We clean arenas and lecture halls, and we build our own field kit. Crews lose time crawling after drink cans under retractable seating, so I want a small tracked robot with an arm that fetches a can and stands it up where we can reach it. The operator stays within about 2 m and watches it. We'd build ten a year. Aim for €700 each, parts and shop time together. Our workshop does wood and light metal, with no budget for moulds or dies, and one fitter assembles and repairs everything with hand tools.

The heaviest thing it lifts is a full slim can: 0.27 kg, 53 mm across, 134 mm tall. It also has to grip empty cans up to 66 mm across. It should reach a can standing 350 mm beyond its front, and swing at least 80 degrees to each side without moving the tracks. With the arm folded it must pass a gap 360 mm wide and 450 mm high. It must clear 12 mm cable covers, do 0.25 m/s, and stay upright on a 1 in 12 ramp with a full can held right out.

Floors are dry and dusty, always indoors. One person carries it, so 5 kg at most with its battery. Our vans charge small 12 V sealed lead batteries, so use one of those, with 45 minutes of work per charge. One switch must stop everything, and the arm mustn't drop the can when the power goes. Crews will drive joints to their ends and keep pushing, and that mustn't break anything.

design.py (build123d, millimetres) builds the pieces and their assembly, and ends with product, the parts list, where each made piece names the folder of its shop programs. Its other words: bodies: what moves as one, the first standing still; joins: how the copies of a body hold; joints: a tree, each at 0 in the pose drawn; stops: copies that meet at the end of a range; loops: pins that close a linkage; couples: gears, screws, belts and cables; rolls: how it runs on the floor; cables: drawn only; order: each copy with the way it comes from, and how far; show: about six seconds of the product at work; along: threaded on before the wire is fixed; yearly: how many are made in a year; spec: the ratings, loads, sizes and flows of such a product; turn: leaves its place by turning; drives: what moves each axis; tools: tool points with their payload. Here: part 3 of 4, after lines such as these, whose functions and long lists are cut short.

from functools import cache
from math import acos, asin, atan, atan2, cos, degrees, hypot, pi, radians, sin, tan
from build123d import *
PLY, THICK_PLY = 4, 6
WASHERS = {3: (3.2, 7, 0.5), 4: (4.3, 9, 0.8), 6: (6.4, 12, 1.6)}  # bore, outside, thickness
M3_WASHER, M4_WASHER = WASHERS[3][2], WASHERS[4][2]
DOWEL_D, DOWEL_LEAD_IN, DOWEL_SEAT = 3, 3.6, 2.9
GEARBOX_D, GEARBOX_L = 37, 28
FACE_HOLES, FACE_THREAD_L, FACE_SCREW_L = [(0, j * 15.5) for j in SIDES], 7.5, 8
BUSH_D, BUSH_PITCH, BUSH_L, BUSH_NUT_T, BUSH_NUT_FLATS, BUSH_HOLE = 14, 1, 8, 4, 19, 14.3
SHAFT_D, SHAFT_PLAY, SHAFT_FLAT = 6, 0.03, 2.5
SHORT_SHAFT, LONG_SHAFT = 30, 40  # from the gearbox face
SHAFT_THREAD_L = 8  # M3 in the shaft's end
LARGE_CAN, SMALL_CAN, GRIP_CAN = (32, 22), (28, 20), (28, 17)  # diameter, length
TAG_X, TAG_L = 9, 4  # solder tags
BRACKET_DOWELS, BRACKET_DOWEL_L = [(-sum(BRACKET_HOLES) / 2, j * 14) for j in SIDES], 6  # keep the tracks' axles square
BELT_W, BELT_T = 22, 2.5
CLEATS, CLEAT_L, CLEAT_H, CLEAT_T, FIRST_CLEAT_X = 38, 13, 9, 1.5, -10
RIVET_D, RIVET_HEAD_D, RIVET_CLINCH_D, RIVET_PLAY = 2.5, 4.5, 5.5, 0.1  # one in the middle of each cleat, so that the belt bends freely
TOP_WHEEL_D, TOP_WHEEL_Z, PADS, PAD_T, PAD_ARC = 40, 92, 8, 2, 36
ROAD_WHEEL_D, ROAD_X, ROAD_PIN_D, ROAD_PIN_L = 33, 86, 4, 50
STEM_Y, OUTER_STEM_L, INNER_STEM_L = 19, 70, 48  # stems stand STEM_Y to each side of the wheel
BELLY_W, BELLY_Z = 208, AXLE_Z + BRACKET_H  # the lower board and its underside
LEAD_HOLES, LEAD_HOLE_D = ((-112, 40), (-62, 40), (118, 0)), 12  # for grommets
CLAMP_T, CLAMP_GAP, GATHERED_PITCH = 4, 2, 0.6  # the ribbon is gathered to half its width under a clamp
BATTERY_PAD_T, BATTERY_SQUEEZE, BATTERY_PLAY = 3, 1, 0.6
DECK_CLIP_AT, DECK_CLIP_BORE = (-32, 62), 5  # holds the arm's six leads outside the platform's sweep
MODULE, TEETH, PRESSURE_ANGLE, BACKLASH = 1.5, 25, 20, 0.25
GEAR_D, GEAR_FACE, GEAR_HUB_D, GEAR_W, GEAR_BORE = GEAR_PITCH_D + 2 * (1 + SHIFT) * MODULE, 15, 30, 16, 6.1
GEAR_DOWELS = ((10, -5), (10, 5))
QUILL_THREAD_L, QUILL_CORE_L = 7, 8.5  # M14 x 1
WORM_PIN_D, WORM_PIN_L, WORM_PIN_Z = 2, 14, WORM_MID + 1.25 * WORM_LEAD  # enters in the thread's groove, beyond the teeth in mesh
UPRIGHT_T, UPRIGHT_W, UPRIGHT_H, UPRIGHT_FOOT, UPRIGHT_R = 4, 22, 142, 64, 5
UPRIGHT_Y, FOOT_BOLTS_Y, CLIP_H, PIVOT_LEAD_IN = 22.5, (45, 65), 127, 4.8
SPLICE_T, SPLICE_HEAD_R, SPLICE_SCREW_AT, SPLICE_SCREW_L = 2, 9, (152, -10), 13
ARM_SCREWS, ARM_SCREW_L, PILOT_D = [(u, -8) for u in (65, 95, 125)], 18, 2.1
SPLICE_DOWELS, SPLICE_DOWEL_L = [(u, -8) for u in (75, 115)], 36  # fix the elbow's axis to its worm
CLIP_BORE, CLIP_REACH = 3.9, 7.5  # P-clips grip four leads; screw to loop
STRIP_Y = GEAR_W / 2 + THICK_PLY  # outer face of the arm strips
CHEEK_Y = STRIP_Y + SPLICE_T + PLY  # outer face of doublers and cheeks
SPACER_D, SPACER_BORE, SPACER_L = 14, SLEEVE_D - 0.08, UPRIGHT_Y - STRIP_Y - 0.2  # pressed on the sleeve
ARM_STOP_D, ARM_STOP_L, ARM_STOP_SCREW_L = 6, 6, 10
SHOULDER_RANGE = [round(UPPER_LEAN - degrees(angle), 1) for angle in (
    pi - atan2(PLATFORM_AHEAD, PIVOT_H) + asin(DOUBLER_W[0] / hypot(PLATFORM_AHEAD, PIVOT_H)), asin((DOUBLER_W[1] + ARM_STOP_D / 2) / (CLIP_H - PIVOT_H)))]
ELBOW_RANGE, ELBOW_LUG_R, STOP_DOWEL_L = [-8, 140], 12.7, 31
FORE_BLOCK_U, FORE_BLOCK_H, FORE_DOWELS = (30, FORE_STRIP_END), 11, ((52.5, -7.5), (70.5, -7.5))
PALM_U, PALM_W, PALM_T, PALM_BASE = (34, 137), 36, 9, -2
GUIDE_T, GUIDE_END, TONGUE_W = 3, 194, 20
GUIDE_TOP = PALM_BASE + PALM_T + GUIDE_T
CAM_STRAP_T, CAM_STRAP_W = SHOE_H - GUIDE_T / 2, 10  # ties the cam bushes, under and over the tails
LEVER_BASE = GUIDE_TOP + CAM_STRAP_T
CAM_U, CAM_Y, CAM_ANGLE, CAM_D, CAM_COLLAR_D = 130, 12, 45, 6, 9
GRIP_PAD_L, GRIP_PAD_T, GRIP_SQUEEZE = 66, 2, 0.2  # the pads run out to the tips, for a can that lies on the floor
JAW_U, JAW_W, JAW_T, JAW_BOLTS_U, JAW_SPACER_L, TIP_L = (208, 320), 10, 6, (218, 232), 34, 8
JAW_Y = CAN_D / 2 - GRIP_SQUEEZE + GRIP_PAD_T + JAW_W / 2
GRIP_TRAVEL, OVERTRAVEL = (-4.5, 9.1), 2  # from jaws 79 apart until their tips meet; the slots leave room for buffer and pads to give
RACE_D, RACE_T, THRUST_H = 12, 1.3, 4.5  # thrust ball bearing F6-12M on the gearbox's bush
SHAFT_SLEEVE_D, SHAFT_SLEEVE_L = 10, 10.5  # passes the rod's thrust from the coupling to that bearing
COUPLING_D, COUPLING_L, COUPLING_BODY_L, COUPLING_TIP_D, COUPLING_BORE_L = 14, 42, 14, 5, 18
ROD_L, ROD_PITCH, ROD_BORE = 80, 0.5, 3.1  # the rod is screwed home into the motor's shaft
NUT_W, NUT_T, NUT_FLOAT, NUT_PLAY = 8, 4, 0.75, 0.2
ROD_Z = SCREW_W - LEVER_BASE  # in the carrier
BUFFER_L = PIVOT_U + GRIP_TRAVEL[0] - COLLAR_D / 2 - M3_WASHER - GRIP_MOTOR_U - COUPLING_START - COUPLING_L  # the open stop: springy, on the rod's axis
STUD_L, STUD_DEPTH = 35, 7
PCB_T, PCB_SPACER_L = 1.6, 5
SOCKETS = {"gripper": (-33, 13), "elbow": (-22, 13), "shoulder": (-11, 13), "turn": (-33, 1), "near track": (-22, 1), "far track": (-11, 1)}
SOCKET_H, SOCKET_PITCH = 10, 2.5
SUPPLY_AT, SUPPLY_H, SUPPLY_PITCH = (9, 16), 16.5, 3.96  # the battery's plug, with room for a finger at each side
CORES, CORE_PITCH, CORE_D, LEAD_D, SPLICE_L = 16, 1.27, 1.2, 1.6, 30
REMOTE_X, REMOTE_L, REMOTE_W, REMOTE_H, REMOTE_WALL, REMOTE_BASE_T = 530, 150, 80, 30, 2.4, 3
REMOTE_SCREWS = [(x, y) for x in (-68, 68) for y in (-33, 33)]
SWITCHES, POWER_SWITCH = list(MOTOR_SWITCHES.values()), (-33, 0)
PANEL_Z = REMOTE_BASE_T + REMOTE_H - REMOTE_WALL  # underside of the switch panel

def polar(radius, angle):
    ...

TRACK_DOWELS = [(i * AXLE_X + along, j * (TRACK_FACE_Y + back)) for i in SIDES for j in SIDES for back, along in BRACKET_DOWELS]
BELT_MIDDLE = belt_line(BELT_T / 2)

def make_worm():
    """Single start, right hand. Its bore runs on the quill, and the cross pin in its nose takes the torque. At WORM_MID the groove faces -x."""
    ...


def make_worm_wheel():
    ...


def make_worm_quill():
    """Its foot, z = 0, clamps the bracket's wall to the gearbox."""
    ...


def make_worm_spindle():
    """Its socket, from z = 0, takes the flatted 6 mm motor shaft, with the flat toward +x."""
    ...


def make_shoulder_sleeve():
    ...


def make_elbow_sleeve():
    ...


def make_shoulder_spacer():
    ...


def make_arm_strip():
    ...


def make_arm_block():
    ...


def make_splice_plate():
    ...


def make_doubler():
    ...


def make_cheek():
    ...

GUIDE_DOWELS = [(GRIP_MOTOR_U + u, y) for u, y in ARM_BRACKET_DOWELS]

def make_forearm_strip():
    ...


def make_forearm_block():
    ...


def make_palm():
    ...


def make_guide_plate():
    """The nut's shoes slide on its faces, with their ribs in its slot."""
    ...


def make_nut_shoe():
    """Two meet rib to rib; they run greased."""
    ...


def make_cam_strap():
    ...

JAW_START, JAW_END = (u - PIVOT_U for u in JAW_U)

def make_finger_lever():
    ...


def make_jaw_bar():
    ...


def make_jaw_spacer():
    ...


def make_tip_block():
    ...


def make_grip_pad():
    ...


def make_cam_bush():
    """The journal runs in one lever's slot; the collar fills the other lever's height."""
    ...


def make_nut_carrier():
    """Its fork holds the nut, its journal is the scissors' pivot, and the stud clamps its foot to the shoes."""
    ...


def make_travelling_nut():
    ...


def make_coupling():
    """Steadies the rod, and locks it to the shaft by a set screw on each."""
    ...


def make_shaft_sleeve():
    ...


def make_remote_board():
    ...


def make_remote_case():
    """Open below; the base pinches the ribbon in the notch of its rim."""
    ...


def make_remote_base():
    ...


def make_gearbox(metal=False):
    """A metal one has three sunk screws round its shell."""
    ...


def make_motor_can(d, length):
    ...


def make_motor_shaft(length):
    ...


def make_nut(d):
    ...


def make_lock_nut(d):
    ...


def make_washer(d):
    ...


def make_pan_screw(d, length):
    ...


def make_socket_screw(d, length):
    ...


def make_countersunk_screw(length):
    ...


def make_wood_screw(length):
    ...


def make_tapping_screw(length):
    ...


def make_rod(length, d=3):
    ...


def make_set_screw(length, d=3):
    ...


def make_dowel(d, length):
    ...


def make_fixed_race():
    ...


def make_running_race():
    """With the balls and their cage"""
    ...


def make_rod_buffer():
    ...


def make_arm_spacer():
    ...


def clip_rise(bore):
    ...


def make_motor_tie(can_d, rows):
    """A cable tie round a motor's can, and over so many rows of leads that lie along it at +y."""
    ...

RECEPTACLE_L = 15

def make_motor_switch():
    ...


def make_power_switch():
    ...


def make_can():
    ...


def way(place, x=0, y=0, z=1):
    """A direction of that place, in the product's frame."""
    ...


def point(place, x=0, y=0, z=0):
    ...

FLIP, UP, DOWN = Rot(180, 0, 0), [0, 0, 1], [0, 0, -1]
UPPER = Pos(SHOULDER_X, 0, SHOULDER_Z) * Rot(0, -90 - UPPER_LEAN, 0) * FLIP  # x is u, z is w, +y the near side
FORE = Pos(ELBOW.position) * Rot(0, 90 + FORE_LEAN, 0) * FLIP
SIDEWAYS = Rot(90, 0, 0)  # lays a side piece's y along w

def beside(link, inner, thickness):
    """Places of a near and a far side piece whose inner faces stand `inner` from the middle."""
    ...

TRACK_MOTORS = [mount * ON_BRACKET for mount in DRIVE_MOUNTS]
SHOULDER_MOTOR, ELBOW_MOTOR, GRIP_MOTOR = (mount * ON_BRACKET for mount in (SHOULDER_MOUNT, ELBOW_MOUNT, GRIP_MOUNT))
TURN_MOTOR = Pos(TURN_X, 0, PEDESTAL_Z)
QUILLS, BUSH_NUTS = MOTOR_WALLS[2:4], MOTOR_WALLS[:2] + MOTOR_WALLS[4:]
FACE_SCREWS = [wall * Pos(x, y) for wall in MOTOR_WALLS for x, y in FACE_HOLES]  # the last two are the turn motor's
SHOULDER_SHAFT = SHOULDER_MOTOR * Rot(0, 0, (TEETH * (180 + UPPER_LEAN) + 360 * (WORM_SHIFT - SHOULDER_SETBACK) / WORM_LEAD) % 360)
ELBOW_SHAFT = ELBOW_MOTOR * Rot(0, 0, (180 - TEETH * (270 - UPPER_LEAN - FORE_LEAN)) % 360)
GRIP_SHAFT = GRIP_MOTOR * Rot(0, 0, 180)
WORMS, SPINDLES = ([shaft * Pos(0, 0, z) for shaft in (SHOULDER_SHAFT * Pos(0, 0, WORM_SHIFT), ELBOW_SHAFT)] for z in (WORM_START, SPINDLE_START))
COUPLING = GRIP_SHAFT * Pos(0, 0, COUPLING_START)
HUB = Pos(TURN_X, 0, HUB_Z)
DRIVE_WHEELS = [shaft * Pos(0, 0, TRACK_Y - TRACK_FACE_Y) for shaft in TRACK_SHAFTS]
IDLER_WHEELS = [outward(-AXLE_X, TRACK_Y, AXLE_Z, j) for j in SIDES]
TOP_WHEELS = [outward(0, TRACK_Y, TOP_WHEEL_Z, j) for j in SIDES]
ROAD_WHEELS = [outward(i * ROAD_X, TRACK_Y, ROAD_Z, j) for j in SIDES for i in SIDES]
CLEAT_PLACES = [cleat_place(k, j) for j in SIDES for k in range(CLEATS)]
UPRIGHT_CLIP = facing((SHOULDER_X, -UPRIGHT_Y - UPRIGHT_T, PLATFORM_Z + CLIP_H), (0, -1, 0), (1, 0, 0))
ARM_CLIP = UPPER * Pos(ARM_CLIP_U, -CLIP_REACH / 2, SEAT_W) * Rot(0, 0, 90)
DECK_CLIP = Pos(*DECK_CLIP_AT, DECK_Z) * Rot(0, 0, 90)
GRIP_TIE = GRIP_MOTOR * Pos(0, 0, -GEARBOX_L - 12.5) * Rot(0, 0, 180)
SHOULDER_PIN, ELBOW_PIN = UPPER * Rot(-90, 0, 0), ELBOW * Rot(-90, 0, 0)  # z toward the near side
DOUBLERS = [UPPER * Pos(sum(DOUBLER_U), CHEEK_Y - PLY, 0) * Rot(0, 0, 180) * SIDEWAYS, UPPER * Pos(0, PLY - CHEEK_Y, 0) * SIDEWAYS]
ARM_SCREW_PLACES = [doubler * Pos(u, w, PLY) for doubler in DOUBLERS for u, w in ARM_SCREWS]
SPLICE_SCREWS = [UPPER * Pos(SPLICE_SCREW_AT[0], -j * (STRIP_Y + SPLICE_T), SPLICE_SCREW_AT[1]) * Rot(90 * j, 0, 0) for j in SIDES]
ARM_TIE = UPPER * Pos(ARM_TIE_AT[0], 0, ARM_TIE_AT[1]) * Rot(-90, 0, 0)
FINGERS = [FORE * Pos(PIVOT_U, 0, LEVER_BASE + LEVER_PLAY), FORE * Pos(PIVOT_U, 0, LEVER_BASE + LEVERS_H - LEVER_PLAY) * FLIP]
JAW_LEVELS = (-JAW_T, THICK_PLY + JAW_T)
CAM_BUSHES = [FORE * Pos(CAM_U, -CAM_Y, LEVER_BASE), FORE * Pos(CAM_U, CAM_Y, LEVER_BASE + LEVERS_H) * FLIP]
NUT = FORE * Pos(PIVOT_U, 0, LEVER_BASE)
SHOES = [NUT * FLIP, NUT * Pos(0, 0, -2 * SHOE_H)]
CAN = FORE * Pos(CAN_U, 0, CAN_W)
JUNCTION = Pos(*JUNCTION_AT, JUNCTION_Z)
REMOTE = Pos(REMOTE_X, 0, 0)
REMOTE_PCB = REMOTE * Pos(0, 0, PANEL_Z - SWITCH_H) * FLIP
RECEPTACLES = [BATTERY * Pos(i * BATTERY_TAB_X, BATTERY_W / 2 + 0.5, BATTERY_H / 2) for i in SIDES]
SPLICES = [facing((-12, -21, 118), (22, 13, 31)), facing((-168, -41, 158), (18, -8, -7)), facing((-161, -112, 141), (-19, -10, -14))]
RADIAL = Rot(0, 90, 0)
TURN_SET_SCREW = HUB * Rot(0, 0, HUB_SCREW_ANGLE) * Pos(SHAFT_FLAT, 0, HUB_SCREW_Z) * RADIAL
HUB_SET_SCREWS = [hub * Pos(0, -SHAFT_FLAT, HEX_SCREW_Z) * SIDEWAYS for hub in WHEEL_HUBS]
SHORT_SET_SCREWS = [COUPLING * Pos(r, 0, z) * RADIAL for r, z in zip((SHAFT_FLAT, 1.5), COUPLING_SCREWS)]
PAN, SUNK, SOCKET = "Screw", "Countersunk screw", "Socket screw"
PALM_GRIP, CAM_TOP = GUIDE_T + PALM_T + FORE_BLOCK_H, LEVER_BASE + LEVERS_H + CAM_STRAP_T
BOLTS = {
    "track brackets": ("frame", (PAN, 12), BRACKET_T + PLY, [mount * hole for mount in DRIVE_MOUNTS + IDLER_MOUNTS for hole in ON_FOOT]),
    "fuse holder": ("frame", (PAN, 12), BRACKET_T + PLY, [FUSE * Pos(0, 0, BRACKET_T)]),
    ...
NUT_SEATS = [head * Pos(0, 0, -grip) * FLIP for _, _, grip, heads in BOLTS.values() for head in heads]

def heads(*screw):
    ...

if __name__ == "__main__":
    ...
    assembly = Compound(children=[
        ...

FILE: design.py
        GRIP_TIE * make_motor_tie(GRIP_CAN[0], 1),  # Grip tie-1

        SHOULDER_MOTOR * make_gearbox(metal=True),  # Shoulder gearbox-1
        SHOULDER_MOTOR * make_motor_can(*LARGE_CAN),  # Shoulder motor-1
        SHOULDER_SHAFT * make_motor_shaft(SHORT_SHAFT),  # Shoulder shaft-1
        *[place * make_worm_quill() for place in QUILLS],  # Worm quill
        *[place * make_worm_spindle() for place in SPINDLES],  # Worm spindle
        *[place * make_worm() for place in WORMS],  # Worm
        *[place * Pos(0, WORM_PIN_L / 2, WORM_PIN_Z) * SIDEWAYS * make_dowel(WORM_PIN_D, WORM_PIN_L) for place in WORMS],  # Worm pin
        *[link * SIDEWAYS * make_worm_wheel() for link in (UPPER, FORE)],  # Worm wheel
        SHOULDER_PIN * Pos(0, 0, -UPRIGHT_Y) * make_shoulder_sleeve(),  # Shoulder sleeve-1
        *[SHOULDER_PIN * turn * Pos(0, 0, UPRIGHT_Y - SPACER_L) * make_shoulder_spacer() for turn in (Rot(0, 0, 0), FLIP)],  # Shoulder spacer
        SHOULDER_PIN * Pos(0, 0, UPRIGHT_Y + UPRIGHT_T) * make_socket_screw(4, 60),  # Shoulder screw-1
        SHOULDER_PIN * FLIP * Pos(0, 0, UPRIGHT_Y + UPRIGHT_T) * make_lock_nut(4),  # Shoulder nut-1

        UPPER * make_arm_block(),  # Arm block-1
        *[place * make_arm_strip() for place in beside(UPPER, GEAR_W / 2, THICK_PLY)],  # Arm strip
        *[UPPER * SIDEWAYS * Pos(u, w, -STRIP_Y) * make_dowel(DOWEL_D, 2 * STRIP_Y) for u, w in GEAR_DOWELS],  # Arm dowel
        ARM_TIE * Pos(0, 0, -GEAR_W / 2) * make_arm_spacer(),  # Arm spacer-1
        *[place * make_splice_plate() for place in beside(UPPER, STRIP_Y, SPLICE_T)],  # Splice plate
        *[place * make_tapping_screw(SPLICE_SCREW_L) for place in SPLICE_SCREWS],  # Splice screw
        *[UPPER * SIDEWAYS * Pos(u, w, -SPLICE_DOWEL_L / 2) * make_dowel(DOWEL_D, SPLICE_DOWEL_L) for u, w in SPLICE_DOWELS],  # Splice dowel
        *[place * make_doubler() for place in DOUBLERS],  # Doubler
        *[place * make_wood_screw(ARM_SCREW_L) for place in ARM_SCREW_PLACES],  # Arm screw
        *[place * make_cheek() for place in beside(UPPER, CHEEK_Y - PLY, PLY)],  # Cheek
        ELBOW_MOTOR * make_gearbox(),  # Elbow gearbox-1
        ELBOW_MOTOR * make_motor_can(*SMALL_CAN),  # Elbow motor-1
        ELBOW_SHAFT * make_motor_shaft(SHORT_SHAFT),  # Elbow shaft-1
        ELBOW_PIN * Pos(0, 0, -STRIP_Y) * make_elbow_sleeve(),  # Elbow sleeve-1
        *[ELBOW_PIN * turn * Pos(0, 0, STRIP_Y - WASHERS[6][2] - 0.1) * make_washer(6) for turn in (Rot(0, 0, 0), FLIP)],  # Thrust washer
        *[ELBOW_PIN * turn * Pos(0, 0, CHEEK_Y) * make_washer(4) for turn in (Rot(0, 0, 0), FLIP)],  # Elbow washer
        ELBOW_PIN * Pos(0, 0, CHEEK_Y + M4_WASHER) * make_socket_screw(4, 50),  # Elbow screw-1
        ELBOW_PIN * FLIP * Pos(0, 0, CHEEK_Y + M4_WASHER) * make_lock_nut(4),  # Elbow nut-1

        FORE * make_forearm_block(),  # Forearm block-1
        *[place * make_forearm_strip() for place in beside(FORE, GEAR_W / 2, PLY)],  # Forearm strip
        *[FORE * SIDEWAYS * Pos(u, w, -GEAR_W / 2 - PLY) * make_dowel(DOWEL_D, GEAR_W + 2 * PLY) for u, w in (GEAR_DOWELS[0], *FORE_DOWELS)],  # Forearm dowel
        FORE * SIDEWAYS * Pos(*GEAR_DOWELS[1], -STOP_DOWEL_L / 2) * make_dowel(DOWEL_D, STOP_DOWEL_L),  # Stop dowel-1
        FORE * Pos(0, 0, PALM_BASE) * make_palm(),  # Palm-1
        FORE * Pos(0, 0, GUIDE_TOP - GUIDE_T) * make_guide_plate(),  # Guide plate-1
        *[FORE * Pos(u, y, GUIDE_TOP - GUIDE_T) * make_dowel(DOWEL_D, BRACKET_DOWEL_L) for u, y in GUIDE_DOWELS],  # Guide dowel
        GRIP_MOTOR * make_gearbox(),  # Grip gearbox-1
        GRIP_MOTOR * make_motor_can(*GRIP_CAN),  # Grip motor-1
        GRIP_SHAFT * make_motor_shaft(LONG_SHAFT),  # Grip shaft-1
        GRIP_MOTOR * Pos(0, 0, BUSH_L) * make_fixed_race(),  # Fixed race-1
        GRIP_SHAFT * Pos(0, 0, BUSH_L + RACE_T) * make_running_race(),  # Running race-1
        COUPLING * Pos(0, 0, -SHAFT_SLEEVE_L) * make_shaft_sleeve(),  # Shaft sleeve-1
        COUPLING * make_coupling(),  # Coupling-1
        COUPLING * Pos(0, 0, COUPLING_L) * make_rod_buffer(),  # Rod buffer-1
        COUPLING * Pos(0, 0, COUPLING_L + BUFFER_L) * make_washer(3),  # Buffer washer-1

        GRIP_SHAFT * Pos(0, 0, LONG_SHAFT - SHAFT_THREAD_L + ROD_L) * make_rod(ROD_L),  # Grip rod-1
        NUT * make_nut_carrier(),  # Nut carrier-1
        NUT * Pos(0, 0, ROD_Z) * RADIAL * make_travelling_nut(),  # Travelling nut-1
        *[place * make_nut_shoe() for place in SHOES],  # Nut shoe
        NUT * Pos(0, 0, STUD_DEPTH - STUD_L) * FLIP * make_rod(STUD_L),  # Pivot stud-1
        SHOES[1] * FLIP * make_washer(3),  # Pivot washer-1
        SHOES[1] * FLIP * Pos(0, 0, M3_WASHER) * make_lock_nut(3),  # Pivot nut-1
        *[place * make_cam_bush() for place in CAM_BUSHES],  # Cam bush
        *[FORE * Pos(CAM_U, 0, w - CAM_STRAP_T) * make_cam_strap() for w in (LEVER_BASE, CAM_TOP)],  # Cam strap
        *[finger * make_finger_lever() for finger in FINGERS],  # Finger lever
        *[finger * Pos(0, 0, THICK_PLY) * make_jaw_spacer() for finger in FINGERS],  # Jaw spacer
        *[finger * Pos(0, 0, z) * make_jaw_bar() for finger in FINGERS for z in JAW_LEVELS],  # Jaw bar
        *[finger * Pos(JAW_END - TIP_L, JAW_Y, 0) * make_tip_block() for finger in FINGERS],  # Tip block
        *[finger * Pos(JAW_END - GRIP_PAD_L / 2, JAW_Y - JAW_W / 2, z + JAW_T / 2) * SIDEWAYS * make_grip_pad() for finger in FINGERS for z in JAW_LEVELS],  # Grip pad
        CAN * make_can(),  # Can-1

        REMOTE * make_remote_base(),  # Remote base-1
        REMOTE * Pos(0, 0, REMOTE_BASE_T) * make_remote_case(),  # Remote case-1
        REMOTE_PCB * make_remote_board(),  # Remote board-1
        *[REMOTE * Pos(x, y, PANEL_Z) * make_motor_switch() for x, y in SWITCHES],  # Motor switch
        REMOTE * Pos(*POWER_SWITCH, PANEL_Z) * make_power_switch(),  # Power switch-1
        *[REMOTE * Pos(x, y, PANEL_Z + REMOTE_WALL) * make_nut(6) for x, y in (*SWITCHES, POWER_SWITCH)],  # Switch nut
        *[REMOTE * Pos(x, y, 0.1) * FLIP * make_wood_screw(12) for x, y in REMOTE_SCREWS],  # Remote screw

        *[wall * make_nut(BUSH_D) for wall in BUSH_NUTS],  # Bush nut
        *[place * make_pan_screw(3, FACE_SCREW_L) for place in FACE_SCREWS[:-2]],  # Face screw
        TURN_SET_SCREW * Pos(0, 0, 8) * make_set_screw(8),  # Set screw M3x8-1
        *[tip * Pos(0, 0, 5) * make_set_screw(5) for tip in SHORT_SET_SCREWS],  # Set screw M3x5
        *[head * make_pan_screw(3, 12) for head in heads(PAN, 12)],  # Screw M3x12
        *[head * make_pan_screw(3, 16) for head in heads(PAN, 16)],  # Screw M3x16
        *[head * make_pan_screw(3, 30) for head in heads(PAN, 30)],  # Screw M3x30
        *[head * make_pan_screw(3, 35) for head in heads(PAN, 35)],  # Screw M3x35
        *[head * make_countersunk_screw(25) for head in heads(SUNK, 25)],  # Countersunk screw M3x25
        *[head * make_countersunk_screw(30) for head in heads(SUNK, 30)],  # Countersunk screw M3x30
        *[head * make_countersunk_screw(35) for head in heads(SUNK, 35)],  # Countersunk screw M3x35
        *[head * make_socket_screw(3, 40) for head in heads(SOCKET, 40)],  # Socket screw M3x40
        *[head * make_socket_screw(3, 45) for head in heads(SOCKET, 45)],  # Socket screw M3x45
        *[seat * make_washer(3) for seat in NUT_SEATS],  # Washer M3
        *[seat * Pos(0, 0, M3_WASHER) * make_lock_nut(3) for seat in NUT_SEATS],  # Lock nut M3
    ])


# ---------------------------------------------------------------- product

def copies(name, *numbers):
    """Copies of a piece: those with these numbers, which may be ranges."""
    return [f"{name}-{k}" for n in numbers for k in (n if isinstance(n, range) else [n])]


def each(name, count):
    return copies(name, range(1, count + 1))


def bolt_names():
    """For each bolted joint: its screws, washers and nuts."""
    names, screws, nuts = {}, {}, 0
    for joint, (_, (kind, length), _, places) in BOLTS.items():
        piece = f"{kind} M3x{length}"
        first = screws.get(piece, 0)
        numbers = range(nuts + 1, nuts + len(places) + 1)
        names[joint] = (copies(piece, range(first + 1, first + len(places) + 1)), copies("Washer M3", numbers), copies("Lock nut M3", numbers))
        screws[piece], nuts = first + len(places), nuts + len(places)
    return names


BOLT_NAMES = bolt_names()


def bolts_of(body):
    return [name for joint, groups in BOLT_NAMES.items() if BOLTS[joint][0] == body for group in groups for name in group]


def put(names, direction, travel):
    return {"put": [names] if isinstance(names, str) else names, "from": direction, "travel": travel}


def bolt(joint):
    _, (_, length), grip, places = BOLTS[joint]
    screws, washers, nuts = BOLT_NAMES[joint]
    return [put(screws, way(places[0]), length + 1), put(washers, way(places[0], z=-1), length - grip + 1), put(nuts, way(places[0], z=-1), length - grip + 1)]


def made(name, material, finish, **more):
    return {name: {"folder": name.lower().replace(" ", "_"), "material": material, "finish": finish, **more}}


def thread(male, d, pitch, start, end):
    return {"male": male, "d": d, "pitch": pitch, "from": list(start), "to": list(end)}


def gearmotor(name, rating, shaft, box_finish, box_material, grams):
    unit = f"DC gear motor 37 mm 12 V {rating}, shaft 6 x {shaft - BUSH_L} tapped M3, metal bush M14 x 1, two metal M3 threads in its face"
    return {f"{name} gearbox": {"bought": unit, "finish": box_finish, "material": box_material, "grams": grams[0],
                                "threads": [thread(True, BUSH_D, BUSH_PITCH, (0, 0, 0), (0, 0, BUSH_L)), *[thread(False, 3, 0.5, (x, y, 0), (x, y, -FACE_THREAD_L)) for x, y in FACE_HOLES]]},
            f"{name} motor": {"bought": unit, "finish": "zinc steel", "material": "steel", "grams": grams[1]},
            f"{name} shaft": {"bought": unit, "finish": "steel", "material": "steel", "grams": 9,
                              "threads": [thread(False, 3, 0.5, (0, 0, shaft), (0, 0, shaft - SHAFT_THREAD_L))]}}


def face_screws(wall):
    """Those in that one of MOTOR_WALLS, counted from 1."""
    return copies("Face screw", 2 * wall - 1, 2 * wall)


def fit_motor(name, k, wall, nut, place):
    screws = each("Turn screw", 2) if name == "Turn" else face_screws(wall)
    return [put([f"{name} {part}-{k}" for part in ("gearbox", "motor", "shaft")], way(place, z=-1), LONG_SHAFT + 1),
            put(nut, way(place), LONG_SHAFT), put(screws, way(place), 11)]


SCREW_STANDARDS = {PAN: "ISO7045", SUNK: "ISO10642", SOCKET: "ISO4762"}
SWITCH_BUSH = [thread(True, 6, 0.75, (0, 0, 0), (0, 0, 8))]
pieces = {
    **made("Deck", "plywood", "walnut"),
    **made("Lower board", "plywood", "walnut"),
    **made("End panel", "ABS", "white plastic"),
    **made("Tie spacer", "aluminium 6061-T6", "aluminium"),
    **made("Deck block", "beech", "beech"),
    **made("Cross strip", "beech", "teak"),
    **made("Top wheel bracket", "aluminium 5052-H32", "aluminium"),
    **made("Motor bracket", "structural steel S355", "zinc steel"),
    **made("Idler bracket", "structural steel S355", "zinc steel"),
    **made("Arm bracket", "structural steel S355", "zinc steel"),
    **made("Ribbon clamp", "PA12", "black plastic"),
    **made("Battery strap", "steel DC01", "zinc steel"),
    **made("Drive wheel", "PA12", "black plastic"),
    **made("Wheel hub", "free-cutting steel 11SMnPb30", "blackened steel"),
    **made("Idler wheel", "PA12", "black plastic"),
    **made("Top wheel", "PA12", "grey plastic"),
    **made("Road wheel", "PA12", "dark grey plastic"),
    **made("Wheel pad", "PA12", "white plastic"),
    **made("Axle sleeve", "brass C360", "brass"),
    **made("Axle eye", "brass C360", "brass"),
    **made("Cleat", "PVC", "white plastic"),
    **made("Pedestal wall", "plywood", "walnut"),
    **made("Pedestal top", "plywood", "walnut"),
    **made("Thrust ring", "acetal (POM)", "black plastic"),
    **made("Cap ring", "acetal (POM)", "black plastic"),
    **made("Turn hub", "aluminium 6061-T6", "aluminium"),
    **made("Platform", "plywood", "walnut"),
    **made("Stop post", "aluminium 6061-T6", "aluminium"),
    **made("Foot plate", "aluminium 6061-T6", "aluminium"),
    **made("Upright", "aluminium 5052-H32", "aluminium"),
    **made("Worm", "PA6", "#f0c419 plastic"),
    **made("Worm wheel", "acetal (POM)", "#f0c419 plastic"),
    **made("Worm quill", "free-cutting steel 11SMnPb30", "zinc steel", threads=[thread(False, BUSH_D, BUSH_PITCH, (0, 0, 0), (0, 0, QUILL_THREAD_L))]),
    **made("Worm spindle", "brass C360", "brass"),
    **made("Shoulder sleeve", "brass C360", "brass"),
    **made("Shoulder spacer", "acetal (POM)", "black plastic"),
    **made("Arm block", "beech", "oak"),
    **made("Arm strip", "plywood", "teak"),
    **made("Splice plate", "aluminium 5052-H32", "aluminium"),
    **made("Doubler", "plywood", "oak"),
    **made("Cheek", "plywood", "oak"),
    **made("Elbow sleeve", "brass C360", "brass"),
    **made("Forearm block", "beech", "oak"),
    **made("Forearm strip", "plywood", "oak"),
    **made("Palm", "plywood", "walnut"),
    **made("Guide plate", "aluminium 5052-H32", "aluminium"),
    **made("Shaft sleeve", "acetal (POM)", "#8e3a45 plastic"),
    **made("Coupling", "aluminium 6061-T6", "black paint"),
    **made("Nut carrier", "brass C360", "brass", threads=[thread(False, 3, 0.5, (0, 0, 0), (0, 0, STUD_DEPTH + 1))]),
    **made("Travelling nut", "brass C360", "brass", threads=[thread(False, 3, ROD_PITCH, (0, 0, -NUT_T / 2), (0, 0, NUT_T / 2))]),
    **made("Nut shoe", "brass C360", "brass"),
    **made("Cam bush", "brass C360", "brass"),
    **made("Cam strap", "aluminium 5052-H32", "aluminium"),
    **made("Finger lever", "plywood", "oak"),
    **made("Jaw bar", "beech", "beech"),
    **made("Jaw spacer", "beech", "beech"),
    **made("Tip block", "beech", "beech"),
    **made("Grip pad", "rubber", "black rubber"),
    **made("Junction board", "FR4", "green plastic"),
    **made("Remote board", "FR4", "green plastic"),
    **made("Remote case", "PETG", "dark grey plastic"),
    **made("Remote base", "PETG", "dark grey plastic"),
    **made("Shoulder bracket", "structural steel S355", "zinc steel"),

    **gearmotor("Track", "100 rpm 0.4 N m 0.6 A", SHORT_SHAFT, "zinc steel", "steel", (85, 65)),
    **gearmotor("Turn", "10 rpm 0.8 N m 0.3 A", SHORT_SHAFT, "#d9d8c6 plastic", "PA6", (55, 65)),
    **gearmotor("Shoulder", "60 rpm 0.4 N m 0.4 A", SHORT_SHAFT, "zinc steel", "steel", (85, 65)),
    **gearmotor("Elbow", "100 rpm 0.24 N m 0.4 A", SHORT_SHAFT, "black plastic", "PA6", (50, 50)),
    **gearmotor("Grip", "300 rpm 0.05 N m 0.3 A", LONG_SHAFT, "#d5d9cf plastic", "PA6", (40, 50)),
    "Bush nut": {"bought": "thin bush nut M14x1, 19 across flats", "finish": "zinc steel", "material": "steel", "grams": 5,
                 "threads": [thread(False, BUSH_D, BUSH_PITCH, (0, 0, 0), (0, 0, BUSH_NUT_T))]},
    "Belt": {"bought": f"endless flat rubber belt with fabric ply {BELT_W} x {BELT_T} x {BELT_MIDDLE.length:.0f}, punched {CLEATS} x {RIVET_D}", "finish": "black rubber", "material": "rubber", "grams": 58},
    "Cleat rivet": {"bought": f"countersunk semi-tubular belt rivet {RIVET_D} x 6, aluminium", "finish": "aluminium", "material": "aluminium", "grams": 0.09, "set": True},
    **{f"{part} race": {"bought": f"thrust ball bearing F6-12M, {SHAFT_D} x {RACE_D} x {THRUST_H}", "finish": "steel", "material": "steel", "grams": grams}
       for part, grams in (("Fixed", 0.7), ("Running", 1.4))},
    "Battery": {"bought": "sealed lead battery 12 V 1.3 Ah, 97 x 43 x 52", "finish": "black plastic", "material": "ABS", "grams": 570},
    "Fuse holder": {"bought": "blade fuse holder with mounting lug and 4 A fuse", "finish": "black plastic", "material": "PA6", "grams": 8},
    "Battery pad": {"bought": f"self-adhesive foam pad 80 x 40 x {BATTERY_PAD_T}", "finish": "black rubber", "material": "foam", "grams": 1},
    "Tee nut": {"bought": "pronged tee nut M3 x 3.5", "finish": "zinc steel", "material": "steel", "grams": 1.2, "threads": [thread(False, 3, 0.5, (0, 0, 1), (0, 0, -3.5))]},
    "Receptacle": {"bought": "insulated push-on terminal 4.8 x 0.8", "finish": "#d23c50 plastic", "material": "brass", "grams": 0.7},
    "Grommet": {"bought": f"rubber grommet, bore 9, for a hole of {LEAD_HOLE_D} in a panel of {PLY}", "finish": "black rubber", "material": "rubber", "grams": 0.7},
    **{f"{motor} tie": {"bought": "nylon cable tie 2.5 x 150", "finish": "#d9dbd8 plastic", "material": "PA6", "grams": 0.3} for motor in ("Shoulder", "Grip")},
    # Grooved pins: their ridges, 3.2 across, are left out
    **{f"{link} dowel": {"bought": f"grooved pin ISO 8740 {DOWEL_D} x {length}", "finish": "steel", "material": "steel", "grams": round(0.055 * length, 1)}
       for link, length in (("Arm", 2 * STRIP_Y), ("Forearm", GEAR_W + 2 * PLY), ("Splice", SPLICE_DOWEL_L), ("Bracket", BRACKET_DOWEL_L), ("Guide", BRACKET_DOWEL_L))},
    "Stop dowel": {"bought": f"grooved pin ISO 8740 {DOWEL_D} x 32, shortened to {STOP_DOWEL_L}", "finish": "steel", "material": "steel", "grams": 1.7},
    "Worm pin": {"bought": f"grooved pin ISO 8740 {WORM_PIN_D} x {WORM_PIN_L}", "finish": "steel", "material": "steel", "grams": 0.3},
    "Arm stop": {"bought": f"round brass spacer {ARM_STOP_D} x {ARM_STOP_L}, tapped M3 through", "finish": "brass", "material": "brass", "grams": 1.1,
                 "threads": [thread(False, 3, 0.5, (0, 0, 0), (0, 0, ARM_STOP_L))]},
    "Arm spacer": {"bought": f"nylon spacer 6 x 3.2 x {GEAR_W}", "finish": "white plastic", "material": "PA6", "grams": 0.4},
    "Board spacer": {"bought": "nylon spacer 6 x 3.2 x 5", "finish": "white plastic", "material": "PA6", "grams": 0.1},
    # Each plug and its soldered socket are one piece, and so is each switch with its lever
    "Lead plug": {"bought": "JST XH 2-way keyed plug and socket, 3 A", "finish": "white plastic", "material": "PA6", "grams": 0.6},
    "Battery plug": {"bought": "JST VH 2-way keyed plug and socket, 10 A", "finish": "white plastic", "material": "PA6", "grams": 1.3},
    "Ribbon plug": {"bought": "IDC 2 x 8 keyed plug and box header, 2.54 pitch, 3 A a pin", "finish": "black plastic", "material": "PBT-GF30", "grams": 4},
    "Motor switch": {"bought": "toggle switch DPDT (on)-off-(on), spring return, 5 A 28 V", "finish": "chrome", "material": "steel", "grams": 6, "threads": SWITCH_BUSH},
    "Power switch": {"bought": "toggle switch SPST on-off, 6 A 28 V", "finish": "chrome", "material": "steel", "grams": 5, "threads": SWITCH_BUSH},
    "Cable clip": {"bought": f"nylon P-clip {CLIP_BORE}", "finish": "#4d8fae plastic", "material": "PA6", "grams": 0.3},
    "Deck clip": {"bought": f"nylon P-clip {DECK_CLIP_BORE}", "finish": "black plastic", "material": "PA6", "grams": 0.4},
    # The two leads that are crimped into a splice are drawn as one
    "Splice sleeve": {"bought": "insulated crimp butt splice, 22 to 18 AWG", "finish": "#d23c50 plastic", "material": "PVC", "grams": 1},
    "Rod buffer": {"bought": f"polyurethane tube 3 x {COUPLING_TIP_D}, 95 Shore A, cut to {BUFFER_L:g}", "finish": "black rubber", "material": "TPU", "grams": 0.25},
    "Can": {"bought": "slim drink can 250 ml, 53 x 134, empty", "finish": "#e8703f paint", "material": "aluminium", "grams": 12, "prop": True},

    # Screws and rods are class 8.8. Those in metal threads without a lock nut take thread locker.
    "Tie bolt": {"bought": "ISO4017 M4x70"}, "Tie washer": {"bought": "ISO7089 M4"}, "Tie nut": {"bought": "DIN315 M4"},
    "Axle screw": {"bought": "ISO7045 M4x45"}, "Axle washer": {"bought": "ISO7089 M4"}, "Axle nut": {"bought": "ISO10511 M4"},
    "Road pin": {"bought": f"ISO2338 {ROAD_PIN_D}x{ROAD_PIN_L}"}, "Wheel screw": {"bought": "ISO7045 M3x14"}, "Wheel washer": {"bought": "ISO7089 M3"},
    "Face screw": {"bought": f"ISO7045 M3x{FACE_SCREW_L}"}, "Turn screw": {"bought": "ISO10642 M3x10"}, "Foot screw": {"bought": "ISO7045 M3x16"},
    "Stop screw": {"bought": "ISO7045 M4x25"}, "Stop nut": {"bought": "ISO10511 M4"},
    "Outer stem": {"bought": f"ROD M3x{OUTER_STEM_L}"}, "Inner stem": {"bought": f"ROD M3x{INNER_STEM_L}"}, "Stem nut": {"bought": "ISO4032 M3"},
    "Stem lock nut": {"bought": "ISO10511 M3"}, "Strap screw": {"bought": "ISO7045 M3x6"}, "Platform screw": {"bought": "ISO10642 M3x20"},
    "Hub screw": {"bought": "ISO10642 M3x20"}, "Bracket screw": {"bought": "ISO10642 M3x12"}, "Arm clip screw": {"bought": "TAPPING 2.9x9.5"},
    **{name: {"bought": f"ISO7045 M3x{ARM_STOP_SCREW_L}"} for name in ("Clip screw", "Arm stop screw")},
    "Shoulder screw": {"bought": "ISO4762 M4x60"}, "Shoulder nut": {"bought": "ISO10511 M4"},
    "Splice screw": {"bought": f"TAPPING 2.9x{SPLICE_SCREW_L}"}, "Arm screw": {"bought": f"WOOD 3x{ARM_SCREW_L}"},
    "Elbow screw": {"bought": "ISO4762 M4x50"}, "Elbow washer": {"bought": "ISO7089 M4"}, "Elbow nut": {"bought": "ISO10511 M4"},
    "Thrust washer": {"bought": "NYLON M6"}, "Grip rod": {"bought": f"ROD M3x{ROD_L}"}, "Buffer washer": {"bought": "ISO7089 M3"},
    "Pivot stud": {"bought": f"ROD M3x{STUD_L}"}, "Pivot washer": {"bought": "ISO7089 M3"}, "Pivot nut": {"bought": "ISO10511 M3"},
    "Switch nut": {"bought": "ISO4035 M6x0.75"}, "Remote screw": {"bought": "WOOD 3x12"},
    "Set screw M3x8": {"bought": "ISO4026 M3x8"}, "Set screw M3x5": {"bought": "ISO4026 M3x5"}, "Set screw M4x5": {"bought": "ISO4026 M4x5"},
    **{f"{kind} M3x{length}": {"bought": f"{SCREW_STANDARDS[kind]} M3x{length}", "finish": "zinc steel"} for _, (kind, length), _, _ in BOLTS.values()},
    "Washer M3": {"bought": "ISO7089 M3"}, "Lock nut M3": {"bought": "ISO10511 M3"},
}

SIDE_NAMES = {1: "near", 2: "far"}  # by the copy's number
ROAD_NAMES = {1: "near front road wheel", 2: "near rear road wheel", 3: "far front road wheel", 4: "far rear road wheel"}
FRONT, BACK, NEAR, FAR = [-1, 0, 0], [1, 0, 0], [0, -1, 0], [0, 1, 0]
OUT, IN = {1: NEAR, 2: FAR}, {1: FAR, 2: NEAR}


def pads_of(k):
    return copies("Wheel pad", range((k - 1) * PADS + 1, k * PADS + 1))


def finger(k):
    return [f"Finger lever-{k}", f"Jaw spacer-{k}", f"Tip block-{k}", *copies("Jaw bar", 2 * k - 1, 2 * k), *copies("Grip pad", 2 * k - 1, 2 * k)]


bodies = {
    # The belts and their cleats run round, and the remote stays in the operator's hands; here they go with the frame
    "frame": ["Lower board-1"],
    **{f"{side} drive wheel": [f"{piece}-{k}" for piece in ("Drive wheel", "Track shaft", "Wheel hub", "Set screw M4x5", "Wheel washer", "Wheel screw")]
       for k, side in SIDE_NAMES.items()},
    **{f"{side} idler": [f"Idler wheel-{k}"] for k, side in SIDE_NAMES.items()},
    **{f"{side} top wheel": [f"Top wheel-{k}", *pads_of(k)] for k, side in SIDE_NAMES.items()},
    **{name: [f"Road wheel-{k}"] for k, name in ROAD_NAMES.items()},
    # Splices hang free in their leads; here each goes with the nearest body
    "turret": ["Platform-1", "Turn hub-1", "Turn shaft-1", "Set screw M3x8-1", *each("Platform screw", 3), "Hub screw-1", *each("Upright", 2),
               "Foot plate-1", *each("Foot screw", 4), "Stop post-1", "Stop screw-1", "Stop nut-1", *face_screws(3), *each("Arm stop", 2), "Arm stop screw-1",
               "Cable clip-1", "Clip screw-1", "Shoulder tie-1", *copies("Splice sleeve", 2, 3), "Shoulder bracket-1", "Shoulder gearbox-1", "Shoulder motor-1", "Worm quill-1", "Shoulder sleeve-1",
               *each("Shoulder spacer", 2), "Shoulder screw-1", "Shoulder nut-1", "Bracket screw-1"],
    "shoulder worm": ["Worm-1", "Worm spindle-1", "Worm pin-1", "Shoulder shaft-1"],
    "upper arm": ["Arm block-1", "Worm wheel-1", *each("Arm strip", 2), *each("Arm dowel", 2), *each("Splice plate", 2), *each("Doubler", 2),
                  *each("Splice dowel", 2), *each("Arm screw", 6), *each("Cheek", 2), "Arm bracket-1", "Elbow gearbox-1", "Elbow motor-1", "Worm quill-2", *face_screws(4),
                  *each("Splice screw", 2), "Arm spacer-1", "Elbow sleeve-1",
                  *each("Thrust washer", 2), *each("Elbow washer", 2), "Elbow screw-1", "Elbow nut-1", "Cable clip-2", "Arm clip screw-1", *bolts_of("upper arm")],
    "elbow worm": ["Worm-2", "Worm spindle-2", "Worm pin-2", "Elbow shaft-1"],
    # Only the jaws' pads hold the can; here it goes with the forearm
    "forearm": ["Forearm block-1", "Worm wheel-2", *each("Forearm strip", 2), *each("Forearm dowel", 3), "Stop dowel-1", "Palm-1", "Guide plate-1", *each("Guide dowel", 2), "Arm bracket-2",
                "Grip gearbox-1", "Grip motor-1", "Grip tie-1", "Bush nut-3", *face_screws(5), "Fixed race-1", *each("Cam bush", 2), *each("Cam strap", 2), *bolts_of("forearm"), "Can-1"],
    "grip screw": ["Grip rod-1", "Coupling-1", "Grip shaft-1", "Running race-1", "Shaft sleeve-1", "Rod buffer-1", "Buffer washer-1", *each("Set screw M3x5", 2)],
    "grip nut": ["Nut carrier-1", "Travelling nut-1", *each("Nut shoe", 2), "Pivot stud-1", "Pivot washer-1", "Pivot nut-1"],
    "near finger": [*finger(1), *bolts_of("near finger")],
    "far finger": [*finger(2), *bolts_of("far finger")],
}

joins = [
    *[[f"End panel-{k}", "Deck-1", "glue"] for k in (1, 2)],  # they lift off with the deck
    ["Battery pad-1", "Lower board-1", "glue"],
    *[[nut, "Lower board-1", "press"] for nut in each("Tee nut", 2)],
    *[[receptacle, "Battery-1", "press"] for receptacle in each("Receptacle", 2)],  # sprung onto the tabs, and pulled off by hand
    *[[f"{motor} tie-1", f"{motor} motor-1", "tie"] for motor in ("Shoulder", "Grip")],
    *[[f"Pedestal wall-{k}", board, "glue"] for k in (1, 2) for board in ("Deck-1", "Pedestal top-1")],
    *[[f"Cleat rivet-{n + 1}", held, "stake"] for n in range(2 * CLEATS) for held in (f"Cleat-{n + 1}", f"Belt-{1 + n // CLEATS}")],
    *[[pad, f"Top wheel-{k}", "glue"] for k in (1, 2) for pad in pads_of(k)],
    *[[f"Bracket dowel-{2 * n + k}", seat, "press"] for n, bracket in enumerate((*each("Idler bracket", 2), *each("Motor bracket", 2)))
      for k in (1, 2) for seat in (bracket, "Lower board-1")],
    ["Foot plate-1", "Platform-1", "glue"],
    *[[spacer, "Shoulder sleeve-1", "press"] for spacer in each("Shoulder spacer", 2)],
    *[[f"Splice dowel-{k}", seat, "press"] for k in (1, 2) for seat in ("Arm block-1", *each("Arm strip", 2), *each("Splice plate", 2))],
    *[[f"Splice plate-{k}", f"Arm strip-{k}", "glue"] for k in (1, 2)],
    *[[f"Arm dowel-{k}", seat, "press"] for k in (1, 2) for seat in ("Worm wheel-1", *each("Arm strip", 2))],
    *[[pin, seat, "press"] for core, pins in (("Worm wheel-2", ["Forearm dowel-1", "Stop dowel-1"]), ("Forearm block-1", copies("Forearm dowel", 2, 3)))
      for pin in pins for seat in (core, *each("Forearm strip", 2))],
    *[[pin, seat, "press"] for pin in each("Guide dowel", 2) for seat in ("Arm bracket-2", "Guide plate-1")],
    *[[f"Worm pin-{k}", f"{seat}-{k}", "press"] for k in (1, 2) for seat in ("Worm", "Worm spindle")],
    *[[f"Arm strip-{k}", "Arm block-1", "glue"] for k in (1, 2)],
    *[[f"Cheek-{k}", f"Splice plate-{k}", "glue"] for k in (1, 2)],
    *[[f"Forearm strip-{k}", "Forearm block-1", "glue"] for k in (1, 2)],
    ["Rod buffer-1", "Coupling-1", "glue"], ["Buffer washer-1", "Rod buffer-1", "glue"],
    ["Guide plate-1", "Palm-1", "glue"],  # the two bend as one under the rod's thrust
    *[[f"{a}-{i}", f"{b}-{k}", "glue"] for k in (1, 2) for a, i, b in (("Jaw bar", 2 * k - 1, "Finger lever"), ("Jaw spacer", k, "Finger lever"), ("Jaw bar", 2 * k, "Jaw spacer"))],
    *[[f"Tip block-{(k + 1) // 2}", f"Jaw bar-{k}", "glue"] for k in (1, 2, 3, 4)],
    *[[f"Grip pad-{k}", f"Jaw bar-{k}", "glue"] for k in (1, 2, 3, 4)],
    *[[plug, "Junction board-1", "solder"] for plug in (*each("Lead plug", len(SOCKETS)), "Battery plug-1", "Ribbon plug-1")],
    *[[part, "Remote board-1", "solder"] for part in (*each("Motor switch", 6), "Power switch-1", "Ribbon plug-2")],
]


def hinge(name, on, moves, place, axis, **more):
    return {"name": name, "type": "hinge", "on": on, "moves": moves, "at": point(place), "axis": axis, **more}


TURN_RANGE = [-90, 90]
joints = [
    *[hinge(f"{side} track", "frame", f"{side} drive wheel", DRIVE_WHEELS[k - 1], NEAR) for k, side in SIDE_NAMES.items()],
    *[hinge(f"{side} idler", "frame", f"{side} idler", IDLER_WHEELS[k - 1], NEAR) for k, side in SIDE_NAMES.items()],
    *[hinge(f"{side} top wheel", "frame", f"{side} top wheel", TOP_WHEELS[k - 1], NEAR) for k, side in SIDE_NAMES.items()],
    *[hinge(name, "frame", name, ROAD_WHEELS[k - 1], NEAR) for k, name in ROAD_NAMES.items()],
    hinge("turn", "frame", "turret", HUB, UP, range=TURN_RANGE),
    # There is no controller or limit switch: each axis of the arm ends at hard stops that bear its stall, and a stall that lasts trips the motor's own fuse
    hinge("shoulder", "turret", "upper arm", UPPER, FAR, range=SHOULDER_RANGE),
    hinge("shoulder worm", "turret", "shoulder worm", WORMS[0], way(WORMS[0])),
    hinge("elbow", "upper arm", "forearm", FORE, FAR, range=ELBOW_RANGE),
    hinge("elbow worm", "upper arm", "elbow worm", WORMS[1], way(WORMS[1])),
    hinge("grip screw", "forearm", "grip screw", COUPLING, way(COUPLING)),
    {"name": "grip", "type": "slide", "on": "forearm", "moves": "grip nut", "at": point(NUT), "axis": way(FORE, 1, 0, 0), "range": list(GRIP_TRAVEL)},
    *[hinge(f"{side} finger", "grip nut", f"{side} finger", FINGERS[k - 1], way(FINGERS[k - 1]), range=[-10, 7]) for k, side in SIDE_NAMES.items()],
]

couples = [
    *[{"follows": f"{side} {follower}", "drive": f"{side} track", "between": [wheel, f"Drive wheel-{k}"], "belt": f"Belt-{k}"}
      for k, side in SIDE_NAMES.items() for follower, wheel in (("idler", f"Idler wheel-{k}"), ("top wheel", pads_of(k)[0]))],
    *[{"follows": name, "drive": f"{SIDE_NAMES[(k + 1) // 2]} track", "between": [f"Road wheel-{k}", f"Drive wheel-{(k + 1) // 2}"], "belt": f"Belt-{(k + 1) // 2}"}
      for k, name in ROAD_NAMES.items()],
    {"follows": "shoulder worm", "drive": "shoulder", "ratio": -TEETH, "between": ["Worm-1", "Worm wheel-1"]},
    {"follows": "elbow worm", "drive": "elbow", "ratio": TEETH, "between": ["Worm-2", "Worm wheel-2"]},
    {"follows": "grip screw", "drive": "grip", "ratio": -360 / ROD_PITCH, "between": ["Grip rod-1", "Travelling nut-1"]},
]


def track_steps(k):
    out, inward = OUT[k], IN[k]
    steps = [*fit_motor("Track", k, k, f"Bush nut-{k}", TRACK_MOTORS[k - 1]),
             put(f"Wheel hub-{k}", out, 25), put(f"Set screw M4x5-{k}", way(HUB_SET_SCREWS[k - 1]), 6),
             put(f"Drive wheel-{k}", out, 15), put(f"Wheel washer-{k}", out, 5), put(f"Wheel screw-{k}", out, 15),
             {"group": f"top wheel {k}", "steps": [{"put": [f"Top wheel-{k}"]}, put(pads_of(k), out, 25)]}]
    for n, wheel in ((k, f"Idler wheel-{k}"), (k + 2, f"@top wheel {k}")):
        steps += [put(f"Axle washer-{n}", out, 5), put(f"Axle sleeve-{n}", out, 5), put(wheel, out, 40), put(f"Axle washer-{n + 4}", out, 5),
                  put(f"Axle screw-{n}", out, 46), put(f"Axle nut-{n}", inward, 8)]
    for n in (2 * k - 1, 2 * k):
        steps += [{"group": ROAD_NAMES[n], "steps": [
                      {"put": [f"Road pin-{n}"]}, put(f"Road wheel-{n}", out, 45), put(f"Axle eye-{n}", out, 15), put(f"Axle eye-{n + 4}", inward, 15),
                      put([f"Outer stem-{n}", f"Inner stem-{n}"], UP, 6), put(copies("Stem nut", n, n + 4), UP, 40)]},
                  put(f"@{ROAD_NAMES[n]}", DOWN, 40), put(copies("Stem lock nut", n, n + 4), UP, 32)]
    # The cleats are riveted to the belt on the bench, and it goes on with the idler taken off
    steps.append({"put": [f"Belt-{k}"], "in_place": "wound"})
    return steps + [put(f"{piece}-{n + 1}", way(CLEAT_PLACES[n], z=-1), CLEAT_H) for n in range((k - 1) * CLEATS, k * CLEATS) for piece in ("Cleat", "Cleat rivet")]


def finger_steps(k):
    place = FINGERS[k - 1]
    return {"group": f"{SIDE_NAMES[k]} finger", "steps": [
        {"put": [f"Jaw bar-{2 * k - 1}"]}, put([f"Finger lever-{k}", f"Tip block-{k}"], way(place), 10), put(f"Jaw spacer-{k}", way(place), 10),
        put(f"Jaw bar-{2 * k}", way(place), 10), *bolt(f"{SIDE_NAMES[k]} jaw"), put(copies("Grip pad", 2 * k - 1, 2 * k), way(place, 0, -1, 0), 10)]}


def splice_steps(k):
    return [put([f"Doubler-{k}", f"Cheek-{k}"], OUT[k], 20), put([*copies("Arm screw", range(3 * k - 2, 3 * k + 1)), f"Splice screw-{k}"], OUT[k], 20)]


def worm_steps(k):
    """The worm is greased and pinned on its quill on the bench."""
    return {"group": f"worm {k}", "steps": [{"put": [f"Worm quill-{k}"]}, put(f"Worm spindle-{k}", way(WORMS[k - 1], z=-1), 55),
                                            put(f"Worm-{k}", way(WORMS[k - 1]), 36), put(f"Worm pin-{k}", way(WORMS[k - 1], 0, -1, 0), 20)]}


# Elbow and shoulder are stacked from the near side: the far splice plate, pressed on at the bench, and the far upright close their forks over the pivots' screws.
order = [
    {"put": ["Lower board-1"]},
    put(each("Tee nut", 2), UP, 5), {"put": each("Grommet", len(LEAD_HOLES)), "in_place": "threaded"},  # squeezed through their holes
    put([*each("Motor bracket", 2), *each("Idler bracket", 2), *each("Cross strip", 2), "Battery pad-1", "Fuse holder-1"], DOWN, 20),
    put(each("Bracket dowel", len(TRACK_DOWELS)), DOWN, 7), put("Battery-1", DOWN, 20), put("Battery strap-1", DOWN, 50), put(each("Strap screw", 2), DOWN, 7), put(each("Receptacle", 2), FAR, 7),
    *bolt("track brackets"), *bolt("cross strips"), *bolt("fuse holder"),
    put(each("Top wheel bracket", 2), UP, 10), *bolt("top wheel brackets"), *track_steps(1), *track_steps(2), put(each("Board spacer", 4), UP, 10),
    {"group": "junction", "steps": [{"put": ["Junction board-1"]}, put([*each("Lead plug", len(SOCKETS)), "Battery plug-1", "Ribbon plug-1"], UP, 10)]},
    put("@junction", UP, 20), *bolt("junction board"),

    {"group": "platform", "steps": [
        {"put": ["Platform-1"]}, put(["Foot plate-1", "Stop post-1"], DOWN, 10), put("Stop screw-1", UP, 26), put("Stop nut-1", DOWN, 7),
        put(["Upright-1", "Shoulder bracket-1"], UP, 10), put(copies("Foot screw", 1, 2), UP, 17), put("Bracket screw-1", UP, 13)]},
    {"group": "turntable", "steps": [
        {"put": ["Pedestal top-1"]}, *fit_motor("Turn", 1, 6, "Bush nut-4", TURN_MOTOR), put("Thrust ring-1", UP, 30), put("Turn hub-1", UP, 25),
        put("Set screw M3x8-1", way(TURN_SET_SCREW), 25), put("Cap ring-1", UP, 20), *bolt("rings"),
        put("@platform", UP, 12), put(each("Platform screw", 3), UP, 21), put("Hub screw-1", UP, 21)]},
    {"group": "deck", "steps": [{"put": ["Deck-1"]}, put("Deck clip-1", UP, 5), *bolt("deck clip")]},
    put([*each("Deck block", 2), *each("Tie spacer", 4)], UP, 10), put("@deck", UP, 30), put("Ribbon clamp-1", UP, 5), *bolt("near block"), *bolt("far block"),
    put(copies("Tie washer", range(1, 5)), DOWN, 5), put(each("Tie bolt", 4), DOWN, 71),
    put(copies("Tie washer", range(5, 9)), UP, 40), put(each("Tie nut", 4), UP, 40),
    put("End panel-1", FRONT, 10), put("End panel-2", BACK, 10), put(each("Pedestal wall", 2), UP, 10), put("@turntable", UP, 70),
    worm_steps(1), *fit_motor("Shoulder", 1, 3, "@worm 1", SHOULDER_MOTOR), {"put": ["Shoulder tie-1"], "in_place": "tied"},

    finger_steps(1), finger_steps(2), worm_steps(2),
    {"group": "forearm", "steps": [
        {"put": ["Forearm strip-2"]}, put("Forearm block-1", NEAR, 10), put("Forearm strip-1", NEAR, 10), put(copies("Forearm dowel", 2, 3), NEAR, 25),
        put("Palm-1", way(FORE), 10), put("Guide plate-1", way(FORE), 10), put("Arm bracket-2", way(FORE), 10), put(each("Guide dowel", 2), way(FORE), 7),
        *bolt("grip bracket"), *bolt("palm"),
        *fit_motor("Grip", 1, 5, "Bush nut-3", GRIP_MOTOR), put("Worm wheel-2", way(GRIP_MOTOR, z=-1), 40), put(["Forearm dowel-1", "Stop dowel-1"], NEAR, 30),
        put(["Nut shoe-1", "Cam strap-1"], way(FORE), 10), put(["@near finger"], way(FORE), 30), put(each("Cam bush", 2), way(FORE), 15),
        put(["@far finger"], way(FORE), 30), put(["Fixed race-1", "Running race-1"], way(GRIP_MOTOR), 35), put("Shaft sleeve-1", way(GRIP_MOTOR), 30),
        put("Coupling-1", way(GRIP_MOTOR), 20), put("Set screw M3x5-1", way(FORE), 8),
        put("Cam strap-2", NEAR, 45), *bolt("cams"), put("Nut carrier-1", way(FORE), 20),
        put("Pivot stud-1", way(FORE, z=-1), 16), put("Nut shoe-2", way(FORE, z=-1), 25), put("Pivot washer-1", way(FORE, z=-1), 25), put("Pivot nut-1", way(FORE, z=-1), 25),
        put(["Rod buffer-1", "Travelling nut-1"], way(FORE), 10), put("Buffer washer-1", way(FORE), 10),
        put("Grip rod-1", way(GRIP_MOTOR), 70), put("Set screw M3x5-2", way(FORE), 8), {"put": ["Grip tie-1"], "in_place": "tied"},
        put("Elbow sleeve-1", NEAR, 30), put("Thrust washer-1", NEAR, 5), put("Thrust washer-2", FAR, 5)]},
    {"group": "arm", "steps": [
        {"put": ["Arm strip-2"]}, put(["Arm block-1", "Worm wheel-1", "Arm spacer-1"], NEAR, 10), put("Arm strip-1", NEAR, 10), put(each("Arm dowel", 2), NEAR, 30),
        *bolt("arm tie"), put("Splice plate-1", NEAR, 10), put(each("Splice dowel", 2), NEAR, 37), *splice_steps(1),
        put("Arm bracket-1", way(UPPER), 10), *bolt("elbow bracket"), *fit_motor("Elbow", 1, 4, "@worm 2", ELBOW_MOTOR),
        put("Cable clip-2", way(UPPER), 5), put("Arm clip screw-1", way(UPPER), 11),
        put("Shoulder sleeve-1", NEAR, 40), put("Shoulder spacer-1", NEAR, 10), put("Shoulder spacer-2", FAR, 10),
        put("@forearm", way(UPPER, z=-1), 50), put("Elbow washer-1", NEAR, 5), put("Elbow screw-1", NEAR, 51),
        put("Splice plate-2", FAR, 20), *splice_steps(2), put("Elbow washer-2", FAR, 12), put("Elbow nut-1", FAR, 12)]},
    put("@arm", UP, 120), put("Shoulder screw-1", NEAR, 61), put("Cable clip-1", NEAR, 5), put("Clip screw-1", NEAR, 11), put("Arm stop-1", FAR, 6),
    put("Upright-2", FAR, 15), put("Shoulder nut-1", FAR, 10), put(copies("Foot screw", 3, 4), UP, 17), put("Arm stop screw-1", FAR, 11), put("Arm stop-2", NEAR, 7),

    {"group": "switches", "steps": [{"put": ["Remote board-1"]}, put([*each("Motor switch", 6), "Power switch-1"], UP, 6), put("Ribbon plug-2", DOWN, 6)]},

    {"group": "remote", "steps": [{"put": ["Remote case-1"]}, put("@switches", DOWN, 50), put(each("Switch nut", 7), UP, 20),
                                  put("Remote base-1", DOWN, 10), put(each("Remote screw", 4), DOWN, 13)]},
    # The leads are laid last, and the ribbon's clamp, the clips, the ties and the remote's base are tightened over them
    put(each("Splice sleeve", len(SPLICES)), UP, 20), put("@remote", UP, 40), put("Can-1", way(FORE, 1, 0, 0), 80),
]


def cable(d, colour, *runs):
    """A lead through runs of (body, point, point, ...); each point's direction lies between its neighbours."""
    stations = [(run[0], Vector(*p)) for run in runs for p in run[1:]]
    legs = [(b - a).normalized() for (_, a), (_, b) in zip(stations, stations[1:])]
    ways = [legs[0], *[(a + b).normalized() for a, b in zip(legs, legs[1:])], legs[-1]]
    return {"d": d, "finish": f"{colour} plastic",
            "through": [[body, [round(v, 2) for v in p], [round(v, 3) for v in w]] for (body, p), w in zip(stations, ways)]}


def from_socket(name, j):
    x, y = SOCKETS[name]
    return [point(JUNCTION, x + j * SOCKET_PITCH / 2, y, PCB_T + SOCKET_H + rise) for rise in (0, 1)]


def to_tag(motor, can, j):
    return [point(motor, 0, j * TAG_X, -GEARBOX_L - can[1] - TAG_L - gap) for gap in (3, 0)]


def through_hole(k, dx, dy=0):
    x, y = LEAD_HOLES[k]
    return [(x + dx, y + dy, z) for z in (BELLY_Z + PLY + 2, BELLY_Z - 2)]


def through_splice(k):
    return [point(SPLICES[k], z=share * SPLICE_L / 2) for share in (-1.1, -0.9, 0.9, 1.1)]


def through_clip(place, i, j):
    return [point(place, CLIP_REACH + i * LEAD_D / 2, y, clip_rise(CLIP_BORE) + j * LEAD_D / 2) for y in (-4, 4)]


def through_tie(place, can, across, row):
    return [point(place, across * LEAD_D, can[0] / 2 + (row + 0.5) * LEAD_D, z) for z in (-3, 3)]


def from_battery(k):
    return [point(RECEPTACLES[k], y=RECEPTACLE_L + gap) for gap in (0, 2)]


def under_deck(name, j):
    x, y, _ = from_socket(name, j)[0]
    return [*from_socket(name, j), (x, y - 7, 91)]


def from_supply(j):
    top = point(JUNCTION, SUPPLY_AT[0] + j * SUPPLY_PITCH / 2, SUPPLY_AT[1], PCB_T + SUPPLY_H)
    return [top, *[(top[0], top[1] + dy, top[2] + dz) for dy, dz in ((0, 1), (-6, 7), (-14, 3), (-23, -3))]]


def shifted(points, dx=0, dy=0, dz=0):
    return [(x + dx, y + dy, z + dz) for x, y, z in points]


def to_deck_clip(name, j, n):
    """Out of the notch and along the deck, as the nth of six leads in the clip."""
    x, y, _ = from_socket(name, j)[0]
    across, up = polar(LEAD_D, 60 * n)
    clip = [point(DECK_CLIP, CLIP_REACH + across, along, clip_rise(DECK_CLIP_BORE) + up) for along in (22, 4, -4)]
    return [*from_socket(name, j), (x + 1, y - 5, 98), (x + 8, y - 20, 103 + up), *clip]


def over_turn(name, j, n):
    """From the deck's clip the leads rise outside the platform's sweep, in a loop that gives slack for the whole turn"""
    across, up = polar(LEAD_D, 60 * n)
    loop = [((-16, 69, 108), 90), ((12, 66, 120), 70), ((37, 46, 136), 25), ((39, 12, 156), -25), ((15, -11, 171), -70), ((-20, -15, 178), -85), ((-48, -16, 175), -90)]
    return [*to_deck_clip(name, j, n), *[Vector(x, y, z + up) + Vector(*polar(across, angle)) for (x, y, z), angle in loop]]


def over_shoulder(i, j):
    """From the upright's clip to the arm's: slack for the shoulder's whole range hangs between the uprights"""
    loop = [(-166.5, -29, 291), (-166, -23, 302), (-165, -10, 303), (-163, -3, 290), (-160, 0, 256), (-161, 0, 235), (-169, 0, 227), (-177, 1, 235)]
    rise = [0, 1, 1, 0, 0, 0, 1, 0]
    return (("turret", *through_clip(UPRIGHT_CLIP, i, j), *[(x + i * LEAD_D / 2, y + (1 - up) * j * LEAD_D / 2, z + up * j * LEAD_D / 2) for (x, y, z), up in zip(loop, rise)]),
            ("upper arm", point(UPPER, 62, 3 + i * LEAD_D / 2, 14 + j * LEAD_D / 2), *through_clip(ARM_CLIP, i, j)[::-1]))


def over_elbow(j):
    """The gripper's leads: up the elbow motor's side, across the arm along its bracket, over the elbow's axis on the far side, and under the tie."""
    arm = [(99, 9, 12), (112, 20, 17), (135, 23, 15), (162, 25, 11), (169, 14, 10), (169, -14, 10), (180, -28, 9), (205, -33, 3)]
    # They cross the motor's back close to it, clear of the worm when the arm is straight.
    back = [(24, -13, 39), (23.5, -5, 42), (23.5, 5, 40), (23.5, TAG_X, 34)] if j < 0 else [(25, -13.5, 32), (23.5, -TAG_X - 1, 32.5)]
    return (("upper arm", *[point(UPPER, u, y, w + j) for u, y, w in arm]),
            ("forearm", point(FORE, 16, -30, 12 + j), point(FORE, 38, -25, 19 + j), point(FORE, 43, -21, 28 + j), *through_tie(GRIP_TIE, GRIP_CAN, j / 2, 0)[::-1],
             *[point(FORE, *p) for p in back]))


def ribbon_core(k):
    line = [Vector(*p) for p in RIBBON_LINE]
    legs = [Vector(b.X - a.X, b.Y - a.Y).normalized() for a, b in zip(line, line[1:])]
    ways = [legs[0], *[(a + b).normalized() for a, b in zip(legs, legs[1:])], legs[-1]]
    middle, points = k - (CORES - 1) / 2, []
    for p, w in zip(line, ways):
        gathered = abs(p.X) < 3
        points.append(p + Vector(w.Y, -w.X) * middle * (GATHERED_PITCH if gathered else CORE_PITCH) + Vector(0, 0, gathered * (k % 2 - 0.5) * (CLAMP_GAP - CORE_D)))
    return cable(CORE_D, RAINBOW[k % len(RAINBOW)], ("frame", *points))


RAINBOW = ["#6b4226", "#c0281e", "#e07820", "#e3c02a", "#2f8a57", "#2a6fb0", "#6d4a9c", "#8d9094", "#eeeeee", "#1c1c1c"]
BROWN, RED, ORANGE, YELLOW, GREEN, BLUE, VIOLET, GREY, WHITE, BLACK = RAINBOW
